We build drive components for makers of guided vehicles and service robots.
They want a compact brushless servo motor for wheels and lifts, fed from a 48 V battery through a drive they already own.

1. Output: 750 W, being 2.39 N m continuous at 3000 rpm; 4.7 N m peak; 3500 rpm top speed, both ways. The drive gives three phases, 20 A continuous and 40 A peak, both rms.
2. Machine side: flange 80 mm square, pilot 70 h7 and 3 mm high, four 6.6 mm holes on a 90 mm circle, with M6 cap screws put in from behind. Shaft 19 h6, its end 35 mm from the flange, key 6 x 6 x 25, M6 thread in its end.
3. Room: 120 mm behind the flange face, inside the flange's square. Cable exits may stand up to 20 mm above one side.
4. Mass: 2.8 kg at most, without leads.
5. Shaft load: 350 N radial, 20 mm from the flange, with 70 N pushing inward. Bearings to last 20,000 h at 3000 rpm.
6. Continuous duty in a 40 °C room, on an aluminium plate 250 x 250 x 6 mm, in still air.
7. IP54 when mounted. Heavy battery cables and magnetic brakes sit close by.
8. Feedback: 1024 lines with index over RS-422, plus single-ended commutation signals, from 5 V. Leads 500 mm long: a four-pole power plug with earth, and a 15-pin D-sub.
9. Smooth creeping: cogging no more than 0.05 N m peak to peak.
10. Volume 20,000 a year. Factory cost no more than EUR 70 with leads; dies and moulds may be paid off over three years.
11. We have machining, moulding, press, winding, electronics, casting, heat-treatment and painting lines. Regular suppliers cover profiles, forgings, sintered parts, rubber, springs, magnets, bearings, cable and standard hardware.

## Design

**What 2.39 N m asks of 80 mm**

The flange fixes the section, so I size the iron inside it. A 49 mm stator bore with a 40 mm stack needs a shear of 2390 / (2π × 24.5² × 40) = 0.016 N/mm² at rated torque, which is reasonable without a fan. I put the rotor inside, because the stator then touches the housing and its heat has a short way to the flange.

For the winding I compare three schemes. A full-pitch winding for ten poles needs at least 30 slots, 5.1 mm apart at the bore, with end turns that cross and use up length. Twelve single-tooth coils are short and can be wound by machine. With eight poles they cog 24 times a turn; with ten poles it is 60 times, so each step is weaker. I take twelve slots and ten poles, and crown the magnets to R14, which thins them from 2.8 mm in the middle to 2.4 mm at the edges. I estimate 0.03 N m of cogging, still to be tested.

The drive sets the turns. Nine turns a tooth and four coils in series give 36 turns a phase, and 3/√2 × 0.933 × 36 × 2 × 0.0245 × 0.04 = 0.14 N m/A per tesla. The 0.12 N m/A needed (2.39 / 20) therefore asks for 0.86 T in the gap. The magnets are N38SH, and the gap from binding to bore is 0.5 mm. At 3500 rpm the back-voltage between lines peaks at 0.04 × 366 × √6 = 36 V, which leaves 12 V of the battery's 48 V for the current.

A coil takes about 1.02 m of 1.5 mm wire, so eight in series have 8 × 0.0172 × 1.02 / 1.77 = 0.079 Ω. Hot, at 0.056 Ω a phase, the copper loses 3 × 20² × 0.056 = 67 W. I estimate another 25 W in the iron at 250 Hz, with 0.5 mm sheets of M400-50A. The rotor's sheet is punched from the middle of the stator's, so one strip and one die make both. That choice serves the cost target.

**Holding the stator in a hot aluminium tube**

The housing could be a die-cast pot, but even 1° of draft over 70 mm is 1.2 mm a side to bore away, in a wall that ends at 2 mm. A bare stack between two shields has 79 sheet joints to seal. An extruded tube in 6063-T6 has neither trouble; it brings its eight screw ports and corner flutes with it and needs only sawing, machining and paint. The flutes let the M6 heads pass, with 0.26 mm to spare when the screws are centred. Mass rules out iron here: a steel housing with iron shields and cover would add about 0.9 kg.

Aluminium outgrows the stack. From 20 to 105 °C the difference is 76 × 11.5e-6 × 85 = 0.074 mm. I grind the baked stack to 76.1 ±0.01 mm for a 76 JS7 bore, which gives 0.075 to 0.125 mm of shrink, so contact lasts by 0.001 mm at worst, on an estimated 105 °C. That isn't sure until tube and stack are measured hot. I don't trust friction with the torque at that limit. A 2.5 mm pin in a notch takes all of it: 4.7 N m / 37.6 mm = 125 N, or 80 MPa in the wall; the shrink's stress at its hole must still be added. The same pin clocks the winding to the lead slot.

**Shaft, bearings and the encoder's gap**

The bearing centres are 65.2 mm apart and the load hangs 33.3 mm outside the front one. The front bearing carries 350 × 98.5 / 65.2 = 529 N and the rear one 179 N. A 6204 in front, with its spring load, sees about 560 N equivalent: (12,700 / 560)³ million turns, or 65,000 h. The 6202 behind takes the 70 N push and the 120 N of preload as well, about 430 N equivalent, and reaches some 32,000 h. The C45 shaft bends with 11.7 N m at the front bearing, 15 MPa on 20 mm; C45 endures some 250 MPa, which leaves room for notches.

I fix the rear bearing with two circlips and let the front ring slide against a wave spring. Fixing the front one is more usual for a loaded shaft end, but then the housing's length tolerance and growth would enter the encoder's gap.

For feedback, an optical disc needs clean air and careful setting. A 6 mm magnet on the shaft's end, facing an angle chip, needs neither and costs less. The board sits 2.3 mm from the magnet, and the chip takes up part of that. It is sensitive to the brakes and cables nearby, so a drawn steel cup covers it. The screws of carrier, board and cup stand 165° apart, so each fits one way only.

**Castings, seals and leads**

Both shields and the encoder cover are A380 die castings, turned only on seats and joint faces. The front shield's screw heads sink 1.5 mm below the flange face. O-rings of 1.5 mm cord lie in 1.2 mm deep grooves on the shield spigots, a 20% squeeze. The cover's 1 mm silicone gasket closes to 0.75 mm, where turned stops meet. A lip seal runs on a 19.9 mm track, over which the 20 mm bearing slips at assembly.

The power lead could have a connector in its hood. I solder its three phases to a ring-shaped circuit board behind the coils instead: it saves a 40 A connector and height, and a damaged lead then means opening the motor. The cores turn 90° inside a moulded hood and leave through a gland towards the shaft end. The earth core passes the rear shield to a bare boss under the cover. The signal lead's elbow is moulded over its jacket and over a crimped hexagon ring, which takes pull and twist.

**Putting it together**

1. Stack, bake and grind the stator; fit insulators and liners; wind, solder the ring, impregnate.
2. Press the stator's pin into the housing and warm the housing to 150 °C. It opens by about 0.23 mm, and the stator slides in along its pin.
3. Fit the hood and gland, and solder the phases through the open rear.
4. Press one balance disc and the core on the shaft, glue on the magnets, press on the second disc, bind and balance, and add the front bearing, then the rear shield with its bearing.
5. Guide the rotor in from behind, screw down shield and earth, then fit the front shield and seal.
6. Fit magnet hub, carrier and board. Mate the plug in the open, then put on the cup and cover.

For service, four screws free the cover. Half a loop of slack in the signal cores lets it lie beside the motor, so the encoder can be changed in place.

**Against the brief**

- Output: to be tested. I estimate 2.5 N m at 20 A, 4.95 N m at 40 A, and 42 V needed for 20 A at 3500 rpm.
- Machine side: met in its sizes; the 0.26 mm at the M6 heads must still be worked out with paint and tolerances. The 19 mm seat is 31 mm long, because a square step takes the first 4 mm to keep a hub off the seal.
- Room: met; 106 mm behind the flange, and the gland nut's ribs stand 17.9 mm above the side.
- Mass: met; I declare 2.5 kg, and the pieces add up to about 2.3 kg.
- Shaft load and life: fatigue life is met at both bearings, with 65,000 and 32,000 h against 20,000 h. Grease life at this heat is to be tested, once a high-temperature grease is chosen and its hours worked out.
- Continuous duty: to be tested. I expect about 127 °C in the winding, for class F insulation. The encoder may reach 100 °C, and its plug is rated for 105 °C, a margin of only 5 °C; if the test uses it up, the plug and its socket must change. A frame at 105 °C burns skin, so the buyer must be asked for a guard. The leads' PUR jackets, commonly good for 90 °C, need a hotter grade.
- IP54 and stray fields: to be tested.
- Feedback: to be tested; the chip isn't in the model yet, and needs 4096 counts a turn for the 1024 lines. Leads: both plugs are there; the routes I have laid out are shorter than 500 mm, so the length is set when the cable is cut.
- Cogging: to be tested.
- Volume: not shown. Every tooled part suits 20,000 a year, but the lines' hours need adding up, above all for 240,000 coils.
- Cost: not costed; the sum against EUR 70 is due before release. The shared lamination die, the extruded housing, the magnetic encoder and the soldered lead serve it. Grinding the stack, and cutting the gland threads after moulding, work against it.

One more doubt: at full shrink the housing's mean hoop stress is 0.125 / 76 × 69,000 = 113 MPa, and the 1.7 mm walls in the flutes carry more than the mean. With equal pull all round and a wall of roughly 3 mm on average, they see some 200 MPa, and 6063-T6 may yield at 170. The housing needs a stronger alloy, such as 6082-T6, or another section. The thin walls need measuring after the first shrink fits.

design.py (build123d, millimetres) builds the pieces and their assembly, and ends with product, the parts list, where each made piece names the folder of its shop programs. Its other words: bodies: what moves as one, the first standing still; joins: how the copies of a body hold; joints: a tree, each at 0 in the pose drawn; flexible: thin and springy; cables: drawn only; order: each copy with the way it comes from, and how far; show: about six seconds of the product at work; stands: false if it is held, hung or bolted down; mounted: what a wall, door or bench holds; in_place: wound, tied or threaded where it sits; carries: the load of its use; yearly: how many are made in a year; spec: the ratings, loads, sizes and flows of such a product; drives: what moves each axis; tolerances: datums, sizes and fits that matter, by piece. Part 1 of 2:

FILE: design.py
"""Brushless servo motor: 80 mm frame, 750 W, 48 V, 12 slots, 10 poles, magnetic encoder."""

import math

from build123d import *


# Pieces on the shaft's axis have z along it, toward the shaft end, and y up.
# A name that ends in _Z is a station on that axis, counted from the flange face.

# Frame
FRAME, BODY_LENGTH = 80, 106
HALF = FRAME / 2
FLAT, FLUTE = 25.5, 30.7  # half width of a flat side; where a flute's slanted face meets its upright one
EDGE_R, FLUTE_R = 1.2, 0.6
SCREW_OUT, SCREW_ASIDE = 36.3, 22  # the M4 screws, from the axis
SHIELD_SCREW, COVER_SCREW = (SCREW_ASIDE, SCREW_OUT), (-SCREW_ASIDE, SCREW_OUT)
M4_CLEAR, M4_CORE, M4_DEPTH = 4.5, 3.3, 11
DRAFT, CORE_DRAFT, MOULD_DRAFT = 1.2, 3, 1
LEAD_IN, CAST_R = 0.5, 1

# Housing
HOUSING_FRONT_Z, HOUSING_LENGTH = -12.5, 70
HOUSING_REAR_Z = HOUSING_FRONT_Z - HOUSING_LENGTH
BORE = 76  # JS7
LAND_D, LAND, LAND_RAMP = 75.2, 3, 2  # the stator stops on this land
LEAD_SLOT = (18, 7)  # under the hood
STATOR_PIN, STATOR_PIN_Z, STATOR_PIN_TIP, PIN_TOOTH = (2.5, 4), -61, 37.1, 7  # in the underside: it clocks the stator and keys it
DOWEL, DOWEL_AT, DOWEL_OUT, DOWEL_HOLE = (2, 6), (-15.8, -37.3), 2.2, (2.05, 2.7)  # clocks the rear shield, and so the encoder
PIN_FIT, PIN_DRILL = 0.02, 0.2  # both pins' holes are reamed and drilled so much under size

# Spigots of both shields, with their O-rings
SPIGOT_D, SPIGOT_BORE, SPIGOT_LENGTH = BORE - 0.04, 69, 4.5
ORING_BORE, ORING_CORD = 73, 1.5
GROOVE_D, GROOVE_WIDTH, GROOVE_FROM = 73.6, 2, 1.2

# Front shield: the usual 80 mm servo flange, pilot 70 h7, four holes on PCD 90
FLANGE, FLANGE_R, FLANGE_EDGE_R = 8, 8, 0.6
PILOT_D, PILOT_HEIGHT, PILOT_BORE = 69.98, 3, 63
MOUNT_PCD, MOUNT_HOLE = 90, 6.6
NOTCH_R, NOTCH_EDGE_R, FRONT_NOTCH_DEPTH = 4, 1, 5.5
POCKET_D, POCKET_RIM_Z, POCKET_FLOOR_Z = 60, 2, -1.5
HUB_D, HUB_Z = 36, 2.5
RIBS, RIB, RIB_TOP_Z, RIB_R = 6, 3.4, 1.5, 0.8
FRONT_WEB_Z, FRONT_HUB_D, FRONT_HUB_Z, INNER_RIB, INNER_RIB_Z = -4, 53, -19.5, 2, -13
LOBE_CORE, LOBE_CORE_AT = (4.4, 10), (-21.6, 35.8)
SEAL, SEAL_STOP_D = (20, 30, 5), 25

# Bearings (bore, outside, width, inner ring's outside) and what locates them
FRONT_BEARING, FRONT_BEARING_Z = (20, 47, 14, 28.6), -20.3
REAR_BEARING, REAR_BEARING_Z = (15, 35, 11, 21.4), -84
FRONT_SEAT_D, REAR_SEAT_D = 47.02, 35  # the front ring slides, the rear one is fixed
SHIM = (37, 46.8, 0.3)
# The wave spring is 3.8 high when free and 2 as fitted: 120 N, and over 85 N with all lengths at their limits.
# It is drawn 0.3 into the ring that it presses
WAVE_WASHER, WAVE_HEIGHT, WAVES = (39.5, 46.3, 0.46), 2.3, 4
BORE_CLIP, BORE_CLIP_GROOVE = (31.5, 37, 1.5), 1.6
SHAFT_CLIP, SHAFT_CLIP_GROOVE = (14.3, 18.6, 1), 1.1

# Rear shield
REAR_RIM = 4.2
REAR_FACE_Z = HOUSING_REAR_Z - REAR_RIM
REAR_WEB, REAR_HUB_D, REAR_HUB_Z, CENTRE_BORE = 2.5, 43, -69.8, 29
REAR_RIB_ANGLES, BOSS_D, BOSS_Z = (0, 50, 145, 195, 250, 305), 8, -79.5
LIP_D, LIP_WALL, LIP_HEIGHT, LIP_ARC, LIP_EDGE = 73.1, 2, 2, 30, 0.4
# The earth core comes through a hole in the web; its boss is on the outer face, under the cover
EARTH_R, EARTH_ANGLE, EARTH_BOSS, EARTH_HOLE, EARTH_HOLE_ANGLE = 30, 74, 6.6, 6.6, 106
LUG, LUG_WASHER, LUG_REACH, LUG_BARREL = 0.7, 0.4, 9, 1.7

# Encoder cover and its gasket
# Both sealing faces and the stops are turned: sheet of 1 +-0.1 is squeezed by 0.25, and by 0.09 with all sizes at their limits
GASKET, GASKET_GAP = 1, 0.75
COVER_STOP, COVER_STOP_R = 10, 34.6  # four ribs in the cover stop on the shield's lips
COVER_Z = REAR_FACE_Z - GASKET_GAP
COVER_DEPTH = BODY_LENGTH + COVER_Z
COVER_BORE, COVER_WALL, COVER_EDGE_R = 73.3, 2.2, 0.6
COVER_SEAT_Z, REAR_NOTCH_DEPTH = -100.7, 5
COVER_STOP_DEPTH = LIP_HEIGHT - GASKET_GAP

# Shaft: end 19 h6 with a DIN 6885 A key 6 x 6 x 25 and an M6 centre thread
SHAFT_D, SHAFT_END_Z, SHAFT_STEP_Z = 19, 35, 4  # on the square step, a hub with a 1 mm chamfer stays 0.9 off the seal
KEY, KEY_LENGTH, KEYWAY_DEPTH, KEY_Z = 6, 25, 3.5, 21.5
END_THREAD, END_THREAD_DEPTH, END_HOLE, END_HOLE_DEPTH = 6, 10, 5, 15
KEYWAY, KEY_ANGLE = KEY - 0.03, 165  # P9
JOURNAL_FIT = 0.01  # k6
SEAL_TRACK_D, SEAL_TRACK_Z = 19.9, -4.5  # within the seal's 20 h11; the front bearing slips over it
COLLAR_D, CORE_SEAT_D, REAR_SHOULDER_D = 26, 24.06, 19.5
STUB_D, STUB_Z, STUB_END_Z, STUB_FLAT, STUB_FLAT_FROM = 7.98, -86.4, -91, 0.5, 0.6

# Stator
CORE_STEEL, SHEET, SHEETS = "electrical steel M400-50A", 0.5, 80
STACK = SHEET * SHEETS
STACK_FRONT_Z = -25.5
STACK_REAR_Z = STACK_FRONT_Z - STACK
# At full load in a 40 C room the frame reaches 105 C and outgrows the iron by 0.074. The shrink, 0.075 at least, keeps the two
# in touch for the heat; the pin alone bears the peak torque (125 N, 80 MPa in the wall).
SHRINK = 0.1
STATOR_STOCK, STATOR_BAND = 0.1, 0.01  # the baked stack is ground outside: stock a side, and plus or minus on its diameter
STATOR_D, STATOR_BORE, SLOTS, FIRST_TOOTH = BORE + SHRINK, 49, 12, 75
TOOTH, TOOTH_ROOT, TOOTH_NECK, TIP, TIP_BACK = 6.2, 33.8, 25.6, 10.8, 24.8
SLOT_R, PIN_NOTCH, PIN_NOTCH_FLOOR = 0.5, 2.6, 36.9
PEG_PCD, PEG_HOLE, PEG_TEETH = 72, 2, (2, 5, 10)  # uneven, so that insulators and ring fit one way only
LINER, LINER_BEND, LINER_LIP, LINER_PLAY = 0.25, 0.3, 0.85, 0.05
LINER_PROUD = 1.5  # at each end of the stack, where it laps the insulator: 1.7 of creepage from wire to iron
CAP, CAP_R, CAP_D, CAP_WALL, CAP_HEIGHT, CAP_CORE = 2.8, 1.2, 74, 1.4, 6.5, (6.5, 3.2, 1.4)  # the wire bends beyond the liner's end
CHEEK, CHEEK_HEIGHT, PEG = [(24.6, 1.6), (24.2, 4.5), (25, 4.5), (25.55, 3)], 5, (1.7, 2.5)
RING_SEAT, RING_POST, RING_PEG, RING_PEG_R, RING_PEG_HOLE = 7.8, 2, (1.6, 3.6), 34.9, 1.8  # the pegs find the ring before the leads do

# Winding: nine turns a tooth in two layers, four coils in series, star; 0.079 ohm line to line when cold.
# With hot magnets it gives 2.5 N m at 20 A and 4.95 at 40 A, and needs 42 V for 20 A at 3500 rpm
WIRE, WIRE_PITCH, WIRE_BEND, INNER_TURNS, FIRST_TURN = 1.5, 1.55, 2, 5, 26.45
WIRE_PLAY, LEAD_LENGTH, LEAD_POINT = 0.02, 10.4, 0.4  # a pointed lead finds its hole from 0.6 off
RING_D, RING_BORE, RING_BOARD, RING_HOLE = 74, 49, 1.6, 1.9
RING_Z = STACK_REAR_Z - RING_SEAT
PHASE_PADS, PHASE_PAD_Y = {"U": 2.25, "V": -2.25, "W": 6.75}, 32.8

# Rotor
POLES, CORE_D, CORE_BORE, MAGNET_D, MAGNET_WIDTH = 10, 42, 24, 47.7, 11.6
MAGNET_CROWN = 14  # radius of a magnet's outer face; it keeps the cogging to 0.03 N m from peak to peak
CORE_RIB, CORE_RIB_R, CORE_HOLE, CORE_HOLE_PCD = (0.8, 1.3), 0.3, 4, 33
GLUE, BINDING = 0.03, 0.15
DISC_D, DISC = 46, 2
CORE_SEAT_Z = (STACK_REAR_Z - DISC - 1, STACK_FRONT_Z + DISC)

# Encoder
MAGNET_HUB_D, MAGNET_HUB_LENGTH, MAGNET_HUB_BORE, MAGNET_HUB_DEPTH, MAGNET_HUB_VENT = 15, 8, 8, 4.8, 4
SENSOR_MAGNET, SENSOR_POCKET, SET_SCREW, SET_SCREW_AT, MAGNET_HUB_EDGE = (6, 2.5), 6.1, 4, 2.8, 0.3
CARRIER_D, CARRIER_WALL, CARRIER_HEIGHT, CARRIER_SPIGOT, CARRIER_POST = 50.2, 1.5, 10, 1.5, 6
BOARD_D, BOARD, BOARD_PCD, SMALL_CLEAR = 46.4, 1.2, 40.5, 2.8
BOARD_THREAD, BOARD_CORE, BOARD_DRILL = 5.6, 2.05, 6.4  # the M2.5 holes for the board's screws
ENCODER_SCREWS = (0, 165)  # degrees; not opposite, so that carrier, board and screen fit one way only
SOCKET, SOCKET_AT, SOCKET_PITCH, PLUG, PLUG_WIRES = (18.25, 4.05, 4.25), (0, 18.2), 1.25, (16.25, 2.3, 2.6), 1.7
SCREEN_BORE, SCREEN, SCREEN_DEPTH, SCREEN_RIM_D, SCREEN_PCD, SCREEN_R = 51, 0.6, 15.8, 53, 62, 2
SCREEN_EAR, SCREEN_EAR_D = 12, 68
SCREEN_NOTCH, SCREEN_NOTCH_R = (20, 14.5), 1.5  # open to the rim: the screen goes on over the mated plug

# Power hood: x toward the shaft end, z up from its foot, origin between its screws
HOOD_Z, HOOD_GASKET, HOOD_GAP = -74.6, 1.3, 1
HOOD_FOOT = [(-8.4, 11.6), (-3.4, 16), (3.4, 16), (8.4, 11.6)]
HOOD_PLATE, HOOD_EAR, HOOD_SCREW_Y = 2.7, 5.3, 13.6
HOOD_REAR, HOOD_FRONT, HOOD_WIDTH, HOOD_R = -7.5, 7.5, 22.8, 2.5
HOOD_SHOULDER, HOOD_HEIGHT, HOOD_BEVEL, HOOD_WALL = 10.6, 14.9, 2.5, 2
GLAND_D, GLAND_HEIGHT, GLAND_FROM, HUMP, HUMP_R = 14.2, 9.5, 8.4, (-4.5, 3.5), 20
GLAND_THREAD, GLAND_PITCH, GLAND_SPIGOT, GLAND_RUN_OUT, GLAND_BORE = 12, 1, 4.9, 1, 7.9
NUT_LENGTH, NUT_ROUND, NUT_AF, NUT_RIBS, NUT_RIB, NUT_GAP = 9, 5.7, 13, 20, (0.3, 1.3, 4.5), 0.5
# The nut's mouth clears the thread's run-out, so it can go right home. As drawn it squeezes the insert from 3.8 to 3.2,
# which overfills its room by 12% and necks the jacket; at home to 2.7
NUT_MOUTH, NUT_THREAD_DEPTH, NUT_DEPTH, INSERT = (12.2, 1.1), 5.3, 7.6, (7.4, 10.9, 3.8)
COLLAR, HOOD_COLLAR, EXIT_COLLAR = 0.8, 2.2, 4.8  # the gaskets' collars line the holes for the leads
FOOT_STOP = 4  # a boss round each screw limits the gasket's squeeze

# Encoder exit: x along the cable, z up from its foot, origin between its screws
EXIT_AT, EXIT_ANGLE, EXIT_GASKET, EXIT_GAP = (-96.6, 6.7), 45, 1.2, 0.9
EXIT_FOOT = [(-8.8, 2.5), (-1.3, 10), (1.6, 10), (8.5, 5.8)]
EXIT_PLATE, EXIT_SCREW_Y, M2_CLEAR = 2.5, 7.6, 2.3
ELBOW_R, ELBOW_CENTRE, ELBOW_FRONT, ELBOW_CABLE_HEIGHT = 5.5, (-1.8, 3.2), 8.2, 4.2
DIMPLE, DIMPLE_HEIGHT = (2, 0.8), 4.6
ELBOW_ROOM, EXIT_HOLE, JACKET_END = (6.3, 5.7, 7), 7, 2.1
# The elbow is moulded over the lead's jacket, which seals it, and over a ring crimped to a hexagon, which takes pull and twist
FERRULE, FERRULE_X = (4.6, 5.6, 3), 3.4

# Leads and their plugs
POWER_CABLE, CORE, SIGNAL_CABLE, SIGNAL_CORE = 7.5, 2.3, 5, 0.8
LOOP_R, SIGNAL_RISE_X, SIGNAL_BEND, CORE_BEND = 30, -0.9, 3, 7.2
POWER_PLUG, SIGNAL_PLUG = (26, 14, 14), (36, 32, 14)

# Axes of the two cables, and the encoder exit's seat on the cover's drafted top
GLAND_AXIS = Plane((0, 0, GLAND_HEIGHT), (0, 1, 0), (1, 0, 0))
ELBOW_AXIS = Plane((0, 0, ELBOW_CABLE_HEIGHT), (0, 1, 0), (1, 0, 0))
EXIT_SEAT = Plane((0, HALF, 0), (0, 0, 1), (0, 1, 0)).location * Rot(0, -DRAFT, 0) * Pos(EXIT_AT[0] - COVER_Z, EXIT_AT[1]) * Rot(0, 0, EXIT_ANGLE)

# The stator's pin, from its tip outward, in the housing's coordinates
STATOR_PIN_AT = Rot(0, 0, FIRST_TOOTH + PIN_TOOTH * 360 / SLOTS) * Pos(STATOR_PIN_TIP, 0, STATOR_PIN_Z - HOUSING_REAR_Z) * Rot(0, 90, 0)

BASE = (Align.CENTER, Align.CENTER, Align.MIN)
TOP = (Align.CENTER, Align.CENTER, Align.MAX)


def tan(degrees):
    return math.tan(math.radians(degrees))


def turned(point, degrees):
    """A point of the plane, turned about the origin."""
    c, s = math.cos(math.radians(degrees)), math.sin(math.radians(degrees))
    return (point[0] * c - point[1] * s, point[0] * s + point[1] * c)


def four(point):
    """A point and its like at the other three corners of the frame."""
    return [turned(point, angle) for angle in (0, 90, 180, 270)]


def encoder_screws(pcd, side=1):
    """The two screws of board or screen; side is -1 on the rear shield, which faces the other way."""
    return [turned((pcd / 2, 0), side * angle) for angle in ENCODER_SCREWS]


def on_teeth(radius, side=1):
    """Places on the three teeth that have pegs; side is -1 on a piece that faces the rear."""
    return [Rot(0, 0, side * k * 360 / SLOTS) * Pos(radius, 0) for k in PEG_TEETH]


def both_sides(half):
    """An outline from its half above the x axis, counter-clockwise."""
    return [(x, -y) for x, y in half] + half[::-1]


def section(*points):
    """A half section through (radius, z) points, to be revolved about z; a third number rounds that corner."""
    with BuildSketch(Plane.XZ) as sketch:
        Polygon(*[point[:2] for point in points], align=None)
        for *corner, radius in (point for point in points if len(point) > 2):
            fillet(sketch.vertices().sort_by_distance(tuple(corner))[0], radius)
    return sketch.sketch


def frame_outline(z=0):
    """The square with a flute at each corner, which clears the mounting bolts."""
    corner = [(HALF, FLAT), (FLUTE, FLAT), (FLAT, FLUTE), (FLAT, HALF)]
    with BuildSketch(Plane.XY.offset(z)) as sketch:
        Polygon(*[turned(p, angle) for angle in (0, 90, 180, 270) for p in corner], align=None)
        outer = [v for v in sketch.vertices() if max(abs(v.X), abs(v.Y)) > FLUTE + 1]
        fillet(outer, EDGE_R)
        fillet([v for v in sketch.vertices() if math.hypot(v.X, v.Y) < HALF], FLUTE_R)
    return sketch.sketch


def corner_notches(screw, z):
    """Room for four screw heads, open to the flat side and to the flute."""
    side, size = math.copysign(1, screw[0]), 4 * NOTCH_R
    with BuildSketch(Plane.XY.offset(z)) as sketch:
        with PolarLocations(0, 4):
            with Locations((screw[0] + side * NOTCH_R, screw[1] + NOTCH_R)):
                RectangleRounded(size, size, NOTCH_R)
    return sketch.sketch


def foot(half, z=0, grow=0):
    """The plate of a cable exit."""
    with BuildSketch(Plane.XY.offset(z)) as sketch:
        Polygon(*both_sides(half), align=None)
        fillet(sketch.vertices(), 1.2)
        if grow:
            offset(amount=grow)
    return sketch.sketch


def foot_stops(screw_y, gap):
    """Two bosses under a cable exit's plate, which pass through its gasket."""
    with BuildPart() as stops:
        with Locations((0, screw_y), (0, -screw_y)):
            Cone(FOOT_STOP / 2 - gap * tan(MOULD_DRAFT), FOOT_STOP / 2, gap, align=TOP)
    return stops.part


def spigot_profile(face, way):
    """A shield's spigot from its root to its tip, with O-ring groove and lead-in."""
    r, groove = SPIGOT_D / 2, GROOVE_D / 2
    steps = [(r, 0), (r, GROOVE_FROM), (groove, GROOVE_FROM), (groove, GROOVE_FROM + GROOVE_WIDTH), (r, GROOVE_FROM + GROOVE_WIDTH),
             (r, SPIGOT_LENGTH - LEAD_IN), (r - LEAD_IN, SPIGOT_LENGTH)]
    return [(radius, face + way * along) for radius, along in steps]


def cast_room(hub_d, hub_end, tip, floor):
    """The drafted room between a shield's bearing hub and its spigot."""
    lean, wall = tan(CORE_DRAFT), SPIGOT_BORE / 2
    return section((hub_d / 2, hub_end), (hub_d / 2 + abs(floor - hub_end) * lean, floor, CAST_R), (wall - abs(floor - tip) * lean, floor, CAST_R),
                   (wall + abs(hub_end - tip) * lean, hub_end))


# ---------------------------------------------------------------- shell

def land_profile():
    """The stator's stop in the housing's bore; the boring tool ramps back in behind it."""
    r, land, z = BORE / 2, LAND_D / 2, STACK_FRONT_Z - HOUSING_REAR_Z
    return [(r, z), (land, z + r - land), (land, z + LAND), (r, z + LAND + LAND_RAMP)]


def make_housing():
    """Extruded tube; z = 0 at its rear face."""
    with BuildPart() as part:
        extrude(frame_outline(), HOUSING_LENGTH)
        r = BORE / 2
        revolve(section((0, 0), (r + LEAD_IN, 0), (r, 2 * LEAD_IN), *land_profile(), (r, HOUSING_LENGTH - 2 * LEAD_IN),
                        (r + LEAD_IN, HOUSING_LENGTH), (0, HOUSING_LENGTH)), Axis.Z, mode=Mode.SUBTRACT)
        # Eight screw ports: all are tapped M4 at the rear, the shield's four also at the front
        with Locations(*four(SHIELD_SCREW), *four(COVER_SCREW)):
            Cylinder(M4_CORE / 2, HOUSING_LENGTH, align=BASE, mode=Mode.SUBTRACT)
            Cylinder(2, M4_DEPTH, align=BASE, mode=Mode.SUBTRACT)
        with Locations(*[(x, y, HOUSING_LENGTH) for x, y in four(SHIELD_SCREW)]):
            Cylinder(2, M4_DEPTH, align=TOP, mode=Mode.SUBTRACT)
        # Slot for the leads and two M2 holes, under the hood
        with BuildSketch(Plane.XZ.offset(-HALF)):
            with Locations((0, HOOD_Z - HOUSING_REAR_Z)):
                SlotOverall(*LEAD_SLOT)
            with Locations(*[(side * HOOD_SCREW_Y, HOOD_Z - HOUSING_REAR_Z) for side in (1, -1)]):
                Circle(1)
        extrude(amount=HALF / 4, mode=Mode.SUBTRACT)
        # Reamed holes for the stator's pin and the rear shield's dowel
        with Locations(STATOR_PIN_AT):
            Cylinder((STATOR_PIN[0] - PIN_FIT) / 2, 2 * STATOR_PIN[1], align=BASE, mode=Mode.SUBTRACT)
        with Locations(DOWEL_AT):
            Cylinder((DOWEL[0] - PIN_FIT) / 2, DOWEL[1] - DOWEL_OUT, align=BASE, mode=Mode.SUBTRACT)
            Cylinder((DOWEL[0] - PIN_DRILL) / 2, DOWEL[1] - DOWEL_OUT + LEAD_IN, align=BASE, mode=Mode.SUBTRACT)
    return part.part


def make_front_shield():
    """Die casting with the mounting flange; z = 0 at the flange face."""
    with BuildPart() as part:
        parting = FLANGE_EDGE_R - FLANGE
        with BuildSketch(Plane.XY.offset(parting)) as square:
            RectangleRounded(FRAME, FRAME, FLANGE_R)
        extrude(amount=-FLANGE_EDGE_R, taper=CORE_DRAFT)
        fillet(part.faces().sort_by(Axis.Z)[0].edges(), FLANGE_EDGE_R)
        extrude(square.sketch, -parting, taper=DRAFT)
        extrude(frame_outline(parting), HOUSING_FRONT_Z - parting, taper=DRAFT)
        # Pilot and spigot
        r = PILOT_D / 2
        revolve(section((0, 0), (r, 0), (r, PILOT_HEIGHT - LEAD_IN), (r - LEAD_IN, PILOT_HEIGHT), (0, PILOT_HEIGHT)), Axis.Z)
        tip = HOUSING_FRONT_Z - SPIGOT_LENGTH
        revolve(section((0, HOUSING_FRONT_Z), *spigot_profile(HOUSING_FRONT_Z, -1), (0, tip)), Axis.Z)
        # Pocket in the pilot, round the seal's hub
        lean = tan(2 * CORE_DRAFT)
        revolve(section((0, PILOT_HEIGHT), (0, HUB_Z), (HUB_D / 2, HUB_Z), (HUB_D / 2 + (HUB_Z - POCKET_FLOOR_Z) * lean, POCKET_FLOOR_Z, CAST_R),
                        (POCKET_D / 2 - (POCKET_RIM_Z - POCKET_FLOOR_Z) * lean, POCKET_FLOOR_Z, CAST_R), (POCKET_D / 2, POCKET_RIM_Z),
                        (PILOT_BORE / 2 - LEAD_IN, POCKET_RIM_Z), (PILOT_BORE / 2, PILOT_HEIGHT)), Axis.Z, mode=Mode.SUBTRACT)
        with BuildSketch(Plane.XY.offset(POCKET_FLOOR_Z)):
            with PolarLocations((HUB_D + POCKET_D) / 4, RIBS):
                Rectangle((POCKET_D - HUB_D) / 2 + 2, RIB)
        extrude(amount=RIB_TOP_Z - POCKET_FLOOR_Z, taper=2 * CORE_DRAFT)
        fillet(part.edges().filter_by(GeomType.LINE).filter_by_position(Axis.Z, RIB_TOP_Z - 0.01, RIB_TOP_Z + 0.01), RIB_R)
        # Room behind the web, bearing hub and ribs
        with Locations((0, 0, FRONT_HUB_Z)):
            Cylinder(FRONT_HUB_D / 2 + 1, tip - FRONT_HUB_Z, align=BASE)
        revolve(cast_room(FRONT_HUB_D, FRONT_HUB_Z, tip, FRONT_WEB_Z), Axis.Z, mode=Mode.SUBTRACT)
        with BuildSketch(Plane.XY.offset(FRONT_WEB_Z)):
            with PolarLocations((FRONT_HUB_D + SPIGOT_BORE) / 4, RIBS, 180 / RIBS):
                Rectangle((SPIGOT_BORE - FRONT_HUB_D) / 2 + 2, INNER_RIB + 1)
        extrude(amount=INNER_RIB_Z - FRONT_WEB_Z, taper=CORE_DRAFT)
        # Seats of bearing and seal
        seat, seal, floor = FRONT_SEAT_D / 2, SEAL[1] / 2, HUB_Z - SEAL[2]
        revolve(section((0, FRONT_HUB_Z), (seat + LEAD_IN, FRONT_HUB_Z), (seat, FRONT_HUB_Z + LEAD_IN), (seat, FRONT_WEB_Z),
                        (SEAL_STOP_D / 2, FRONT_WEB_Z), (SEAL_STOP_D / 2, floor), (seal, floor), (seal, HUB_Z - LEAD_IN),
                        (seal + LEAD_IN, HUB_Z), (0, HUB_Z)), Axis.Z, mode=Mode.SUBTRACT)
        # Edge notches for the shield's screws
        with BuildSketch(Plane.XY.offset(-FRONT_NOTCH_DEPTH)):
            with PolarLocations(0, 4):
                with Locations((SCREW_ASIDE, SCREW_OUT + NOTCH_R)):
                    SlotCenterToCenter(2 * NOTCH_R, 2 * NOTCH_R, rotation=90)
        extrude(amount=FRONT_NOTCH_DEPTH, taper=-CORE_DRAFT, mode=Mode.SUBTRACT)
        upright = part.edges(Select.LAST).filter_by_position(Axis.Z, 1 - FRONT_NOTCH_DEPTH, -1)
        fillet([e for e in upright if max(abs(e.center().X), abs(e.center().Y)) > HALF - 1], NOTCH_EDGE_R)
        with Locations(*four(SHIELD_SCREW)):
            Hole(M4_CLEAR / 2)
        # The four lobes without a screw are cored out
        with BuildSketch(Plane.XY.offset(HOUSING_FRONT_Z)):
            with Locations(*four(LOBE_CORE_AT)):
                Circle(LOBE_CORE[0] / 2)
        extrude(amount=LOBE_CORE[1], taper=CORE_DRAFT, mode=Mode.SUBTRACT)
        # The mounting holes are drilled, so that an M6 head bears on 35 mm2
        with PolarLocations(MOUNT_PCD / 2, 4, 45):
            Hole(MOUNT_HOLE / 2)
    return part.part


def rear(z):
    """A station in the rear shield's own coordinates."""
    return z - HOUSING_REAR_Z


def lips(stock=0):
    """Four lips centre the cover and stop it."""
    r, top = LIP_D / 2, -REAR_RIM - LIP_HEIGHT
    inside, lean = r - LIP_WALL, (LIP_HEIGHT + stock) * tan(CORE_DRAFT)
    outside = [(r + 2 * stock, -REAR_RIM), (r + stock, top - stock)] if stock else [(r, -REAR_RIM), (r, top + LIP_EDGE), (r - LIP_EDGE, top)]
    lip = section((inside, -REAR_RIM), *outside, (inside + lean, top - stock))
    with BuildPart() as part:
        for angle in (45, 135, 225, 315):
            revolve(lip.rotate(Axis.Z, angle - LIP_ARC / 2), Axis.Z, LIP_ARC)
    return part.part


def make_rear_shield():
    """Die casting that holds the fixed bearing and the encoder; z = 0 on the housing."""
    web, boss, end = REAR_WEB - REAR_RIM, rear(BOSS_Z), rear(REAR_HUB_Z)
    with BuildPart() as part:
        extrude(frame_outline(-REAR_RIM), REAR_RIM, taper=DRAFT)
        revolve(section((0, 0), *spigot_profile(0, 1), (0, SPIGOT_LENGTH)), Axis.Z)
        Cylinder(REAR_HUB_D / 2 + 1, end, align=BASE)
        revolve(cast_room(REAR_HUB_D, end, SPIGOT_LENGTH, web), Axis.Z, mode=Mode.SUBTRACT)
        # Ribs, left out where the leads run, and bosses for encoder and screen
        with BuildSketch(Plane.XY.offset(web)):
            for angle in REAR_RIB_ANGLES:
                with PolarLocations((REAR_HUB_D + SPIGOT_BORE) / 4, 1, angle):
                    Rectangle((SPIGOT_BORE - REAR_HUB_D) / 2 + 2, INNER_RIB + 0.5)
        extrude(amount=boss - web - 1, taper=CORE_DRAFT)
        with BuildSketch(Plane.XY.offset(web)):
            with Locations(*encoder_screws(SCREEN_PCD, -1), *encoder_screws(BOARD_PCD, -1)):
                Circle(BOSS_D / 2)
        extrude(amount=boss - web, taper=CORE_DRAFT)
        add(lips())
        # The earth's boss is faced bright with the lips; the hole for its core has a rounded mouth
        with Locations((*turned((EARTH_R, 0), EARTH_ANGLE), -REAR_RIM)):
            Cone(EARTH_BOSS / 2 - LIP_HEIGHT * tan(CORE_DRAFT), EARTH_BOSS / 2, LIP_HEIGHT, align=TOP)
            Hole(1.5)
        with Locations((*turned((EARTH_R, 0), EARTH_HOLE_ANGLE), -REAR_RIM)):
            Cone(EARTH_HOLE / 2 + REAR_WEB * tan(CORE_DRAFT), EARTH_HOLE / 2, REAR_WEB, align=BASE, mode=Mode.SUBTRACT)
        fillet(part.edges(Select.LAST).sort_by(Axis.Z)[0], CAST_R)
        # Bearing seat with its shoulder and the circlip's groove
        seat, shoulder = REAR_SEAT_D / 2, rear(REAR_BEARING_Z)
        groove = shoulder + REAR_BEARING[2]
        revolve(section((0, -REAR_RIM), (CENTRE_BORE / 2, -REAR_RIM), (CENTRE_BORE / 2, shoulder), (seat, shoulder), (seat, groove),
                        (BORE_CLIP[1] / 2, groove), (BORE_CLIP[1] / 2, groove + BORE_CLIP_GROOVE), (seat, groove + BORE_CLIP_GROOVE),
                        (seat, end - LEAD_IN), (seat + LEAD_IN, end), (0, end)), Axis.Z, mode=Mode.SUBTRACT)
        with BuildSketch(Plane.XY.offset(-REAR_RIM)):
            with Locations(*four(SHIELD_SCREW), *four(COVER_SCREW)):
                Circle(M4_CLEAR / 2)
            with Locations(*encoder_screws(SCREEN_PCD, -1)):
                Circle(1.25)
        extrude(amount=boss + REAR_RIM, mode=Mode.SUBTRACT)
        with Locations(*[(x, y, -REAR_RIM) for x, y in encoder_screws(BOARD_PCD, -1)]):
            Cylinder(1.25, BOARD_THREAD, align=BASE, mode=Mode.SUBTRACT)
            Cylinder(BOARD_CORE / 2, BOARD_DRILL, align=BASE, mode=Mode.SUBTRACT)
        with Locations(DOWEL_AT):
            Cylinder(DOWEL_HOLE[0] / 2, DOWEL_HOLE[1], align=TOP, mode=Mode.SUBTRACT)
    return part.part


def cover_casting(stock=0):
    """Die-cast cup; z = 0 on its gasket. Stock is left on the ends of its four ribs."""
    with BuildPart() as part:
        extrude(frame_outline(), -COVER_DEPTH, taper=DRAFT)
        fillet(part.faces().sort_by(Axis.Z)[0].edges(), COVER_EDGE_R)
        with BuildSketch():
            Circle(COVER_BORE / 2)
        extrude(amount=COVER_WALL - COVER_DEPTH, taper=CORE_DRAFT, mode=Mode.SUBTRACT)
        fillet(part.edges().filter_by_position(Axis.Z, COVER_WALL - COVER_DEPTH - 0.01, COVER_WALL - COVER_DEPTH + 0.01), 1.5)
        with BuildSketch(Plane.XY.offset(stock - COVER_STOP_DEPTH)):
            with PolarLocations(COVER_STOP_R, 4, 45):
                Rectangle(COVER_BORE / 2 - COVER_STOP_R + 0.5, COVER_STOP, align=(Align.MIN, Align.CENTER))
        extrude(amount=COVER_STOP_DEPTH - stock + COVER_WALL / 2 - COVER_DEPTH, taper=-CORE_DRAFT)
        # Notches for its own screws at the back, and over the rear shield's screws at the rim
        seat = COVER_SEAT_Z - COVER_Z
        extrude(corner_notches(COVER_SCREW, seat), -COVER_DEPTH - seat, taper=-CORE_DRAFT, mode=Mode.SUBTRACT)
        extrude(corner_notches(SHIELD_SCREW, -REAR_NOTCH_DEPTH), REAR_NOTCH_DEPTH, taper=-CORE_DRAFT, mode=Mode.SUBTRACT)
    return part.part


def make_encoder_cover():
    with BuildPart() as part:
        add(cover_casting())
        Cylinder(COVER_BORE / 2, COVER_STOP_DEPTH, align=TOP, mode=Mode.SUBTRACT)
        with Locations(*four(COVER_SCREW)):
            Hole(M4_CLEAR / 2)
        # Cable hole and two M2 holes under the exit
        with BuildSketch(Plane(EXIT_SEAT).offset(1)):
            Circle(EXIT_HOLE / 2)
            with Locations((0, EXIT_SCREW_Y), (0, -EXIT_SCREW_Y)):
                Circle(1)
        extrude(amount=-8, mode=Mode.SUBTRACT)
    return part.part


def make_cover_gasket():
    with BuildPart() as part:
        extrude(frame_outline(), GASKET)
        extrude(corner_notches(SHIELD_SCREW, 0), GASKET, mode=Mode.SUBTRACT)
        Hole(COVER_BORE / 2)
        with Locations(*four(COVER_SCREW)):
            Hole(M4_CLEAR / 2)
    return part.part


# ---------------------------------------------------------------- stator

def slot_corners():
    """A slot that lies on the x axis, from one tooth's tip round to the next one's."""
    side = [turned(p, 180 / SLOTS) for p in ((TIP_BACK, -TIP / 2), (TOOTH_NECK, -TOOTH / 2), (TOOTH_ROOT, -TOOTH / 2))]
    return [(x, -y) for x, y in side] + [(TOOTH_ROOT / math.cos(math.pi / SLOTS), 0)] + side[::-1]


def slot_outline():
    """A slot's corners with its opening into the bore."""
    corners = slot_corners()
    mouth = STATOR_BORE / 2 - 1
    return [(mouth, corners[0][1]), *corners, (mouth, corners[-1][1])]


def make_stator_lamination():
    """One tooth lies on the x axis."""
    with BuildSketch() as slot:
        Polygon(*slot_outline(), align=None)
        fillet([v for v in slot.vertices() if abs(v.Y) > 2 or v.X > TOOTH_ROOT], SLOT_R)
    with BuildPart() as part:
        with BuildSketch():
            Circle(STATOR_D / 2)
            Circle(STATOR_BORE / 2, mode=Mode.SUBTRACT)
            with PolarLocations(0, SLOTS, 180 / SLOTS):
                add(slot.sketch, mode=Mode.SUBTRACT)
            with Locations(*on_teeth(PEG_PCD / 2)):
                Circle(PEG_HOLE / 2, mode=Mode.SUBTRACT)
            with PolarLocations(PIN_NOTCH_FLOOR + PIN_NOTCH / 2, 1, PIN_TOOTH * 360 / SLOTS):
                RectangleRounded(PIN_NOTCH, PIN_NOTCH, SLOT_R / 2, mode=Mode.SUBTRACT)
        extrude(amount=SHEET, dir=(0, 0, 1))
    return part.part


def liner_corners():
    """The liner's outside: the slot's walls, with a lip under each tooth tip."""
    corners = [Vector(p) for p in slot_corners()]
    for tip, neck in ((0, 1), (-1, -2)):
        corners[tip] = corners[neck] + (corners[tip] - corners[neck]) * LINER_LIP
    return corners


def make_slot_liner():
    with BuildPart() as part:
        with BuildSketch():
            with BuildLine():
                FilletPolyline(*liner_corners(), radius=LINER_BEND + LINER)
                offset(amount=LINER, side=Side.LEFT)
            make_face()
        extrude(amount=STACK + 2 * LINER_PROUD, dir=(0, 0, 1))
    return part.part


def cap_cores():
    """The hollows under an insulator's twelve caps."""
    with BuildPart() as part:
        with BuildSketch():
            with PolarLocations((TOOTH_NECK + TOOTH_ROOT) / 2, SLOTS):
                RectangleRounded(*CAP_CORE[:2], SLOT_R)
        extrude(amount=CAP_CORE[2], taper=MOULD_DRAFT)
    return part.part


def insulator(height, side):
    """Covers one end of the stack, round the liners' ends: a cap and a cheek on each tooth, a wall on the yoke, three pegs."""
    yoke, neck = TOOTH_ROOT + LINER_PLAY, CHEEK[-1][0]
    with BuildPart() as part:
        with BuildSketch():
            Circle(CAP_D / 2)
            RegularPolygon(yoke, SLOTS, major_radius=False, rotation=180 / SLOTS, mode=Mode.SUBTRACT)
        extrude(amount=LINER_PROUD)
        r, lean = CAP_D / 2, (height - LINER_PROUD) * tan(MOULD_DRAFT)
        revolve(section((r - CAP_WALL, LINER_PROUD), (r, LINER_PROUD), (r - lean, height), (r - CAP_WALL + lean, height)), Axis.Z)
        for k in range(SLOTS):
            with BuildSketch(Plane(Rot(0, 0, k * 360 / SLOTS) * Plane.YZ.offset(neck - 0.1).location)) as cap:
                Rectangle(TOOTH - 2 * LINER_PLAY, CAP, align=(Align.CENTER, Align.MIN))
                fillet(cap.vertices().group_by(Axis.Y)[-1], CAP_R)
            extrude(amount=yoke + 0.5 - neck)
        with BuildSketch():
            with PolarLocations(0, SLOTS):
                Polygon(*both_sides(CHEEK), align=None)
        extrude(amount=CHEEK_HEIGHT, taper=MOULD_DRAFT / 2)
        add(cap_cores(), mode=Mode.SUBTRACT)
        with Locations(*on_teeth(PEG_PCD / 2, side)):
            Cylinder(PEG[0] / 2, PEG[1], align=TOP)
    return part.part


def make_end_insulator():
    return insulator(CAP_HEIGHT, 1)


def make_ring_insulator():
    """The rear one: the connection ring lies on its wall, and on three posts with pointed pegs."""
    with BuildPart() as part:
        add(insulator(RING_SEAT, -1))
        with BuildSketch(Plane.XY.offset(LINER_PROUD)):
            with Locations(*on_teeth(RING_PEG_R - RING_POST / 2, -1)):
                Rectangle(RING_POST + 0.5, RING_POST, align=(Align.MIN, Align.CENTER))
        extrude(amount=RING_SEAT - LINER_PROUD, taper=MOULD_DRAFT)
        r, top = RING_PEG[0] / 2, RING_SEAT + RING_PEG[1]
        peg = revolve(section((0, RING_SEAT), (r, RING_SEAT), (r - 0.05, top - 0.6), (r - 0.35, top), (0, top)), Axis.Z, mode=Mode.PRIVATE)
        with Locations(*on_teeth(RING_PEG_R, -1)):
            add(peg)
    return part.part


def coil_corners():
    """The wire's corners (x along the tooth, z along the stack) and their bend radii: out in the first layer, back in the second."""
    side = [TOOTH / 2 + LINER + WIRE_PLAY + WIRE / 2 + layer * WIRE_PITCH for layer in (0, 1)]
    over = [CAP + WIRE_PLAY + WIRE / 2 + layer * WIRE_PITCH for layer in (0, 1, 2)]
    bend = [WIRE_BEND, WIRE_BEND + WIRE_PITCH]
    turns = [(k, 0) for k in range(INNER_TURNS)] + [(k, 1) for k in range(INNER_TURNS - 1, 0, -1)]
    corners = [((0, side[0], -LEAD_LENGTH), 0)]
    for n, (k, layer) in enumerate(turns):
        x = k * WIRE_PITCH
        corners += [((x, way * side[layer], STACK + over[layer]), bend[layer]) for way in (1, -1)]
        if n + 1 < len(turns):
            k_next, layer_next = turns[n + 1]
            rise = over[2 if n == INNER_TURNS else layer_next]  # the second layer's first turn climbs over the crossing
            corners += [((x, -side[layer], -rise), bend[layer]), ((k_next * WIRE_PITCH, side[layer_next], -rise), bend[layer_next])]
    return corners + [((WIRE_PITCH, -side[1], -LEAD_LENGTH), 0)]


def make_coil():
    corners = [(Vector(p), radius) for p, radius in coil_corners()]
    with BuildPart() as part:
        with BuildLine() as wire:
            at = corners[0][0]
            for (before, _), (corner, radius), (after, _) in zip(corners, corners[1:], corners[2:]):
                coming, going = (corner - before).normalized(), (after - corner).normalized()
                Line(at, corner - coming * radius)
                at = corner + going * radius
                TangentArc(corner - coming * radius, at, tangent=coming)
            Line(at, corners[-1][0])
        with BuildSketch(Plane.XY.offset(-LEAD_LENGTH)):
            with Locations(tuple(corners[0][0])[:2]):
                Circle(WIRE / 2)
        sweep(path=wire.wire())
        chamfer(part.edges().group_by(Axis.Z)[0], LEAD_POINT)
    return part.part


def make_slot_resin():
    """What fills a slot between its two coils, and ties their outer layers to the liner; the slot lies on the x axis."""
    wires = sorted({(FIRST_TURN + x, y) for (x, y, _), _ in coil_corners() if y < 0})
    first, second = wires[0], [wire for wire in wires if wire[1] < wires[0][1]]
    with BuildSketch() as coil:
        Polygon((TIP_BACK, 0), (TIP_BACK, first[1]), first, *second, (TOOTH_ROOT, second[-1][1]), (TOOTH_ROOT, 0), align=None)
        with Locations(*wires):
            Circle(WIRE / 2)
    upper = coil.sketch.rotate(Axis.Z, 180 / SLOTS)
    with BuildPart() as part:
        with BuildSketch():
            Polygon(*liner_corners(), align=None)
            offset(amount=-LINER)
            add(upper, mode=Mode.SUBTRACT)
            mirror(upper, Plane.XZ, mode=Mode.SUBTRACT)
        extrude(amount=STACK, dir=(0, 0, 1))
    return part.part


def ring_holes():
    """Start and end lead of each coil, on the connection ring, whose top faces the rear."""
    corners = coil_corners()
    leads = [(FIRST_TURN + corners[k][0][0], corners[k][0][1]) for k in (0, -1)]
    return [[(-x, y) for x, y in (turned(lead, FIRST_TOOTH + k * 360 / SLOTS) for lead in leads)] for k in range(SLOTS)]


def ring_peg_holes():
    return [(-x, y) for x, y in (turned((RING_PEG_R, 0), FIRST_TOOTH + k * 360 / SLOTS) for k in PEG_TEETH)]


def make_connection_ring():
    with BuildPart() as part:
        with BuildSketch():
            Circle(RING_D / 2)
            Circle(RING_BORE / 2, mode=Mode.SUBTRACT)
            with Locations(*[hole for pair in ring_holes() for hole in pair]):
                Circle(RING_HOLE / 2, mode=Mode.SUBTRACT)
            with Locations(*ring_peg_holes()):
                Circle(RING_PEG_HOLE / 2, mode=Mode.SUBTRACT)
        extrude(amount=RING_BOARD)
    return part.part


# ---------------------------------------------------------------- rotor

def shaft_profile(stock=0):
    """(radius, z) from the shaft end to the encoder's end; stock is left on the seats and the track that are ground."""
    end, front, back = SHAFT_D / 2 + stock, (FRONT_BEARING[0] + JOURNAL_FIT) / 2 + stock, (REAR_BEARING[0] + JOURNAL_FIT) / 2 + stock
    track, core, stub, c = SEAL_TRACK_D / 2 + stock, CORE_SEAT_D / 2, STUB_D / 2, LEAD_IN
    shoulder, groove = REAR_BEARING_Z + REAR_BEARING[2], REAR_BEARING_Z - SHAFT_CLIP_GROOVE
    return [(end - c - stock, SHAFT_END_Z), (end, SHAFT_END_Z - c - stock), (end, SHAFT_STEP_Z + stock), (track, SHAFT_STEP_Z + stock),
            (track, SEAL_TRACK_Z), (front, SEAL_TRACK_Z - 2 * c), (front, FRONT_BEARING_Z),
            (COLLAR_D / 2, FRONT_BEARING_Z), (COLLAR_D / 2, CORE_SEAT_Z[1]), (core, CORE_SEAT_Z[1]),
            (core, CORE_SEAT_Z[0] + c), (core - c, CORE_SEAT_Z[0]), (REAR_SHOULDER_D / 2, CORE_SEAT_Z[0]), (REAR_SHOULDER_D / 2, shoulder),
            (back, shoulder), (back, REAR_BEARING_Z), (SHAFT_CLIP[0] / 2, REAR_BEARING_Z), (SHAFT_CLIP[0] / 2, groove), (back, groove),
            (back, STUB_Z + 0.3 + stock), (back - 0.3 - stock, STUB_Z), (stub, STUB_Z), (stub, STUB_END_Z + c), (stub - c, STUB_END_Z)]


def make_shaft():
    """z = 0 in the plane of the flange face; the keyway looks along x. The core's seat is knurled."""
    with BuildPart() as part:
        revolve(section((0, SHAFT_END_Z), *shaft_profile(), (0, STUB_END_Z)), Axis.Z)
        thread, hole = SHAFT_END_Z - END_THREAD_DEPTH, SHAFT_END_Z - END_HOLE_DEPTH
        revolve(section((0, SHAFT_END_Z), (END_THREAD / 2 + LEAD_IN, SHAFT_END_Z), (END_THREAD / 2, SHAFT_END_Z - LEAD_IN / tan(30)),
                        (END_THREAD / 2, thread), (END_HOLE / 2, thread), (END_HOLE / 2, hole), (0, hole - END_HOLE / 2 / tan(70))),
                Axis.Z, mode=Mode.SUBTRACT)
        with BuildSketch(Plane.YZ.offset(SHAFT_D / 2 - KEYWAY_DEPTH)):
            with Locations((0, KEY_Z)):
                SlotOverall(KEY_LENGTH, KEYWAY, rotation=90)
        extrude(amount=KEY, mode=Mode.SUBTRACT)
        # Flat for the magnet hub's set screw
        with Locations((STUB_D / 2 - STUB_FLAT, 0, STUB_Z - STUB_FLAT_FROM)):
            Box(2, STUB_D, STUB_Z - STUB_END_Z, align=(Align.MIN, Align.CENTER, Align.MAX), mode=Mode.SUBTRACT)
    return part.part


def make_rotor_lamination():
    """Ribs between the poles place the magnets."""
    with BuildPart() as part:
        with BuildSketch():
            Circle(CORE_D / 2)
            with PolarLocations(CORE_D / 2, POLES, 180 / POLES):
                RectangleRounded(2 * CORE_RIB[0], CORE_RIB[1], CORE_RIB_R)
            Circle(CORE_BORE / 2, mode=Mode.SUBTRACT)
            with PolarLocations(CORE_HOLE_PCD / 2, POLES // 2):
                Circle(CORE_HOLE / 2, mode=Mode.SUBTRACT)
        extrude(amount=SHEET)
    return part.part


def make_rotor_magnet():
    """Crowned: thinner at its edges, so that the field in the gap is nearly a sine."""
    with BuildPart() as part:
        with BuildSketch():
            with Locations((MAGNET_D / 2 - MAGNET_CROWN, 0)):
                Circle(MAGNET_CROWN)
            Circle(CORE_D / 2 + GLUE, mode=Mode.SUBTRACT)
            Rectangle(MAGNET_D, MAGNET_WIDTH, align=(Align.MIN, Align.CENTER), mode=Mode.INTERSECT)
        extrude(amount=STACK)
    return part.part


def ring(bore, outside, height):
    with BuildPart() as part:
        Cylinder(outside / 2, height, align=BASE)
        Hole(bore / 2)
    return part.part


def make_magnet_binding():
    """The tape lies on the crowns, and runs straight between them."""
    with BuildSketch() as centres:
        RegularPolygon(MAGNET_D / 2 - MAGNET_CROWN, POLES)
    with BuildPart() as part:
        with BuildSketch():
            offset(centres.sketch, MAGNET_CROWN + BINDING, mode=Mode.ADD)
            offset(centres.sketch, MAGNET_CROWN, mode=Mode.SUBTRACT)
        extrude(amount=STACK)
    return part.part


def make_balance_disc():
    return ring(CORE_BORE, DISC_D, DISC)


# ---------------------------------------------------------------- encoder (z toward the rear)

def make_magnet_hub():
    r, bore, pocket, c = MAGNET_HUB_D / 2, MAGNET_HUB_BORE / 2, SENSOR_POCKET / 2, MAGNET_HUB_EDGE
    floor, top = MAGNET_HUB_LENGTH - SENSOR_MAGNET[1], MAGNET_HUB_LENGTH
    with BuildPart() as part:
        revolve(section((bore + c, 0), (r - c, 0), (r, c), (r, top - c), (r - c, top), (pocket + c, top), (pocket, top - c), (pocket, floor),
                        (MAGNET_HUB_VENT / 2, floor), (MAGNET_HUB_VENT / 2, MAGNET_HUB_DEPTH), (bore, MAGNET_HUB_DEPTH), (bore, c)), Axis.Z)
        with BuildSketch(Plane.YZ):
            with Locations((0, SET_SCREW_AT)):
                Circle(1.5)
        extrude(amount=r, mode=Mode.SUBTRACT)
    return part.part


def make_encoder_carrier():
    """Centres in the rear shield's bore and holds the board over the magnet."""
    r, wall, top, spigot = CARRIER_D / 2, CARRIER_WALL, CARRIER_HEIGHT + BOARD, CENTRE_BORE / 2 - 0.1
    lean = tan(MOULD_DRAFT)
    ledge = BOARD_D / 2 - 0.7
    with BuildPart() as part:
        revolve(section((spigot - wall, -CARRIER_SPIGOT), (spigot - 0.4, -CARRIER_SPIGOT), (spigot, 0.4 - CARRIER_SPIGOT), (spigot, 0), (r, 0),
                        (r - top * lean, top), (BOARD_D / 2 + 0.4, top), (BOARD_D / 2 + 0.1, top - 0.4), (BOARD_D / 2 + 0.1, CARRIER_HEIGHT),
                        (ledge, CARRIER_HEIGHT), (ledge - CARRIER_HEIGHT * lean, wall), (spigot - wall, wall)), Axis.Z)
        with BuildSketch(Plane.XY.offset(wall)):
            for angle in ENCODER_SCREWS:
                with PolarLocations(BOARD_PCD / 2 + 0.4, 1, angle):
                    SlotOverall(CARRIER_POST + 0.8, CARRIER_POST)
        extrude(amount=CARRIER_HEIGHT - wall, taper=MOULD_DRAFT)
        with Locations(*encoder_screws(BOARD_PCD)):
            Cone(SMALL_CLEAR / 2 + CARRIER_HEIGHT * lean, SMALL_CLEAR / 2, CARRIER_HEIGHT, align=BASE, mode=Mode.SUBTRACT)
    return part.part


def make_encoder_board():
    with BuildPart() as part:
        Cylinder(BOARD_D / 2, BOARD, align=BASE)
        with Locations(*encoder_screws(BOARD_PCD)):
            Hole(SMALL_CLEAR / 2)
    return part.part


def screen_section(rim):
    """The drawn cup's wall, from its axis to its rim."""
    r = SCREEN_BORE / 2
    return section((0, SCREEN_DEPTH), (r, SCREEN_DEPTH, SCREEN_R), (r, 0, SCREEN_R + SCREEN), (rim, 0), (rim, SCREEN), (r + SCREEN, SCREEN, SCREEN_R),
                   (r + SCREEN, SCREEN_DEPTH + SCREEN, SCREEN_R + SCREEN), (0, SCREEN_DEPTH + SCREEN))


def make_magnetic_screen():
    """Its flange is trimmed to two ears."""
    with BuildPart() as part:
        revolve(screen_section(SCREEN_EAR_D / 2), Axis.Z)
        with BuildSketch():
            Circle(SCREEN_RIM_D / 2)
            for angle in ENCODER_SCREWS:
                with PolarLocations(0, 1, angle):
                    RectangleRounded(SCREEN_EAR_D / 2 + 1, SCREEN_EAR, SCREEN_R, align=(Align.MIN, Align.CENTER))
        extrude(amount=SCREEN_DEPTH + 1, mode=Mode.INTERSECT)
        with Locations(*encoder_screws(SCREEN_PCD)):
            Hole(SMALL_CLEAR / 2)
        with BuildSketch(Plane.XZ):
            RectangleRounded(SCREEN_NOTCH[0], 2 * SCREEN_NOTCH[1], SCREEN_NOTCH_R)
        extrude(amount=-SCREEN_EAR_D / 2, mode=Mode.SUBTRACT)
    return part.part

# ---------------------------------------------------------------- cable exits

def hood_box(inset, bottom):
    """The hood's box with its bevelled top; with an inset, the room in it."""
    length, middle = HOOD_FRONT - HOOD_REAR - 2 * inset, (HOOD_FRONT + HOOD_REAR) / 2
    width, lean = HOOD_WIDTH - 2 * inset, 2 * (HOOD_SHOULDER - bottom) * tan(MOULD_DRAFT)
    rows = [(bottom, middle, length, width), (HOOD_SHOULDER - inset / 4, middle, length - lean, width - lean),
            (HOOD_HEIGHT - inset, middle + HOOD_BEVEL / 4, length - lean - 1.5 * HOOD_BEVEL + inset / 2, width - lean - 2 * HOOD_BEVEL + inset)]
    with BuildPart() as box:
        for z, x, along, across in rows:
            with BuildSketch(Plane.XY.offset(z)):
                with Locations((x, 0)):
                    RectangleRounded(along, across, HOOD_R - inset / 2)
        loft(ruled=True)
        if not inset:
            fillet(box.edges().filter_by_position(Axis.Z, HOOD_SHOULDER - 0.01, HOOD_SHOULDER + 0.01) + box.faces().sort_by(Axis.Z)[-1].edges(), 1.5)
    return box.part


def hood_room():
    """The room in the hood, which follows the barrel's rise."""
    flush, r = HOOD_HEIGHT - GLAND_HEIGHT - HOOD_WALL - 0.3, GLAND_D / 2 - HOOD_WALL
    with BuildPart() as room:
        add(hood_box(HOOD_WALL, 0))
        revolve(GLAND_AXIS.location * section((0, HUMP[0] + 1), (flush, HUMP[0] + 1), (r, HUMP[1]), (0, HUMP[1])), Axis(GLAND_AXIS.origin, GLAND_AXIS.z_dir))
    return room.part


def gland_bore(end):
    """The cable's way through the hood's front wall and spigot."""
    with BuildPart() as bore:
        with Locations(GLAND_AXIS):
            Cone(GLAND_BORE / 2 - 0.1, GLAND_BORE / 2 - 0.1 + end * tan(MOULD_DRAFT), end, align=BASE)
    return bore.part


def make_power_hood():
    r, flush, tip = GLAND_D / 2, HOOD_HEIGHT - GLAND_HEIGHT - 0.2, GLAND_FROM + GLAND_SPIGOT
    with BuildPart() as part:
        extrude(foot(HOOD_FOOT), HOOD_PLATE, taper=MOULD_DRAFT)
        add([hood_box(0, HOOD_PLATE), foot_stops(HOOD_SCREW_Y, HOOD_GAP)])
        with BuildSketch(Plane.XY.offset(HOOD_PLATE)):
            RectangleRounded(7, 2 * (HOOD_FOOT[1][1] - 0.2), 2)
        extrude(amount=HOOD_EAR - HOOD_PLATE, taper=MOULD_DRAFT)
        # The gland's barrel rises out of the top, and ends in the threaded spigot
        barrel = section((0, HUMP[0]), (flush, HUMP[0]), (r, HUMP[1], HUMP_R), (r - 0.1, GLAND_FROM), (GLAND_THREAD / 2, GLAND_FROM),
                         (GLAND_THREAD / 2, tip - LEAD_IN), (GLAND_THREAD / 2 - LEAD_IN, tip), (0, tip))
        revolve(GLAND_AXIS.location * barrel, Axis(GLAND_AXIS.origin, GLAND_AXIS.z_dir))
        add([hood_room(), gland_bore(tip)], mode=Mode.SUBTRACT)
        with Locations((0, HOOD_SCREW_Y), (0, -HOOD_SCREW_Y)):
            Hole(M2_CLEAR / 2)
    return part.part


def make_hood_gasket():
    with BuildPart() as part:
        extrude(foot(HOOD_FOOT, grow=0.2), HOOD_GASKET)
        with BuildSketch() as collar:
            SlotOverall(LEAD_SLOT[0] - 0.1, LEAD_SLOT[1] - 0.1, rotation=90)
        extrude(amount=-HOOD_COLLAR)
        with BuildSketch():
            add(collar.sketch)
            offset(amount=-COLLAR)
            with Locations((0, HOOD_SCREW_Y), (0, -HOOD_SCREW_Y)):
                Circle(FOOT_STOP / 2)
        extrude(amount=HOOD_COLLAR, both=True, mode=Mode.SUBTRACT)
    return part.part


def make_gland_nut():
    """Cap nut M12 x 1; z = 0 at its open end."""
    r = GLAND_D / 2
    with BuildPart() as part:
        with BuildSketch(Plane.XY.offset(NUT_ROUND)):
            RegularPolygon(NUT_AF / 2, 6, major_radius=False)
        extrude(amount=NUT_LENGTH - NUT_ROUND, taper=MOULD_DRAFT)
        revolve(section((0, 0), (r, 0), (r - 0.1, NUT_LENGTH - 0.8), (r - 0.9, NUT_LENGTH), (0, NUT_LENGTH)), Axis.Z, mode=Mode.INTERSECT)
        Cone(r + 0.1, r, NUT_ROUND, align=BASE)
        with BuildSketch():
            with PolarLocations(r, NUT_RIBS):
                Rectangle(2 * NUT_RIB[0], NUT_RIB[1])
        extrude(amount=NUT_RIB[2], taper=MOULD_DRAFT / 2)
        mouth, major, core = NUT_MOUTH[0] / 2, GLAND_THREAD / 2, (GLAND_THREAD - GLAND_PITCH) / 2
        revolve(section((0, 0), (mouth, 0), (mouth, NUT_MOUTH[1]), (major, NUT_MOUTH[1]), (major, NUT_THREAD_DEPTH), (core, NUT_THREAD_DEPTH),
                        (core, NUT_DEPTH), (GLAND_BORE / 2, NUT_DEPTH), (GLAND_BORE / 2, NUT_LENGTH), (0, NUT_LENGTH)), Axis.Z, mode=Mode.SUBTRACT)
    return part.part


def make_gland_insert():
    return ring(*INSERT)


def elbow_room():
    """Where the cores turn from the cover's hole into the jacket."""
    length, width, height = ELBOW_ROOM
    with BuildPart() as room:
        for z in (0, height):
            lean = z * tan(MOULD_DRAFT)
            with BuildSketch(Plane.XY.offset(z)) as plan:
                with Locations((JACKET_END - length / 2, 0)):
                    Rectangle(length - 2 * lean, width - 2 * lean)
                fillet(plan.vertices().group_by(Axis.X)[0], width / 2 - 0.2 - lean)
        loft(ruled=True)
    return room.part


def lead_end(reach):
    """The signal lead's jacket with its crimped ring, which the elbow is moulded over."""
    with BuildPart() as lead:
        with Locations(ELBOW_AXIS.offset(JACKET_END - LEAD_IN)):
            Cylinder(SIGNAL_CABLE / 2, reach - JACKET_END + LEAD_IN, align=BASE)
        with Locations(ELBOW_AXIS.offset(FERRULE_X)):
            add(make_cable_ferrule())
    return lead.part


def dimple(side, reach):
    """The mark of a pin of the mould, in the elbow's flank."""
    with BuildPart() as pin:
        with Locations(Plane((0, side * (ELBOW_R - DIMPLE[1]), DIMPLE_HEIGHT), z_dir=(0, side, 0))):
            Cylinder(DIMPLE[0] / 2, reach, align=BASE)
    return pin.part


def make_encoder_exit():
    """A round elbow on a plate with two ears."""
    x, z = ELBOW_CENTRE
    with BuildPart() as part:
        with BuildSketch(Plane.XY.offset(z)):
            with BuildLine():
                CenterArc((x, 0), ELBOW_R, 90, 90)
                Polyline((x - ELBOW_R, 0), (ELBOW_FRONT, 0), (ELBOW_FRONT, ELBOW_R), (x, ELBOW_R))
            make_face()
        revolve(axis=Axis((0, 0, z), (1, 0, 0)), revolution_arc=180)
        extrude(part.faces().sort_by(Axis.Z)[0], z - EXIT_PLATE)
        loft([foot(EXIT_FOOT), foot(EXIT_FOOT, EXIT_PLATE, -EXIT_PLATE * tan(MOULD_DRAFT))], ruled=True)
        add(foot_stops(EXIT_SCREW_Y, EXIT_GAP))
        add([elbow_room(), lead_end(ELBOW_FRONT + 1), dimple(1, 2), dimple(-1, 2)], mode=Mode.SUBTRACT)
        with Locations((0, EXIT_SCREW_Y), (0, -EXIT_SCREW_Y)):
            Hole(M2_CLEAR / 2)
    return part.part


def make_exit_gasket():
    with BuildPart() as part:
        extrude(foot(EXIT_FOOT, grow=0.1), EXIT_GASKET)
        Cylinder(EXIT_HOLE / 2 - 0.05, EXIT_COLLAR, align=TOP)
        Hole(EXIT_HOLE / 2 - 0.05 - COLLAR)
        with Locations((0, EXIT_SCREW_Y), (0, -EXIT_SCREW_Y)):
            Hole(FOOT_STOP / 2)
    return part.part


# ---------------------------------------------------------------- bought pieces

def socket_screw(length):
    """ISO 4762, M4."""
    with BuildPart() as part:
        revolve(section((0, -length), (1.55, -length), (2, 0.5 - length), (2, 0), (3.5, 0), (3.5, 3.6), (3.15, 4), (0, 4)), Axis.Z)
        with BuildSketch(Plane.XY.offset(4)):
            RegularPolygon(1.5, 6, major_radius=False)
        extrude(amount=-2.2, mode=Mode.SUBTRACT)
    return part.part


def pan_screw(d, length):
    """ISO 7045."""
    head, height = {2: (4, 1.6), 2.5: (5, 2.1), 3: (5.6, 2.4)}[d]
    with BuildPart() as part:
        revolve(section((0, -length), (0.38 * d, -length), (d / 2, 0.12 * d - length), (d / 2, 0), (head / 2, 0), (head / 2, 0.45 * height),
                        (0.43 * head, 0.78 * height), (0.3 * head, height), (0, height)), Axis.Z)
        with BuildSketch(Plane.XY.offset(height)):
            Rectangle(0.52 * head, 0.12 * head)
            Rectangle(0.12 * head, 0.52 * head)
        extrude(amount=-0.6 * height, mode=Mode.SUBTRACT)
    return part.part


def make_set_screw():
    """ISO 4026, M3."""
    with BuildPart() as part:
        revolve(section((0, -SET_SCREW), (1.15, -SET_SCREW), (1.5, 0.35 - SET_SCREW), (1.5, 0), (0, 0)), Axis.Z)
        with BuildSketch():
            RegularPolygon(0.75, 6, major_radius=False)
        extrude(amount=-1.5, mode=Mode.SUBTRACT)
    return part.part
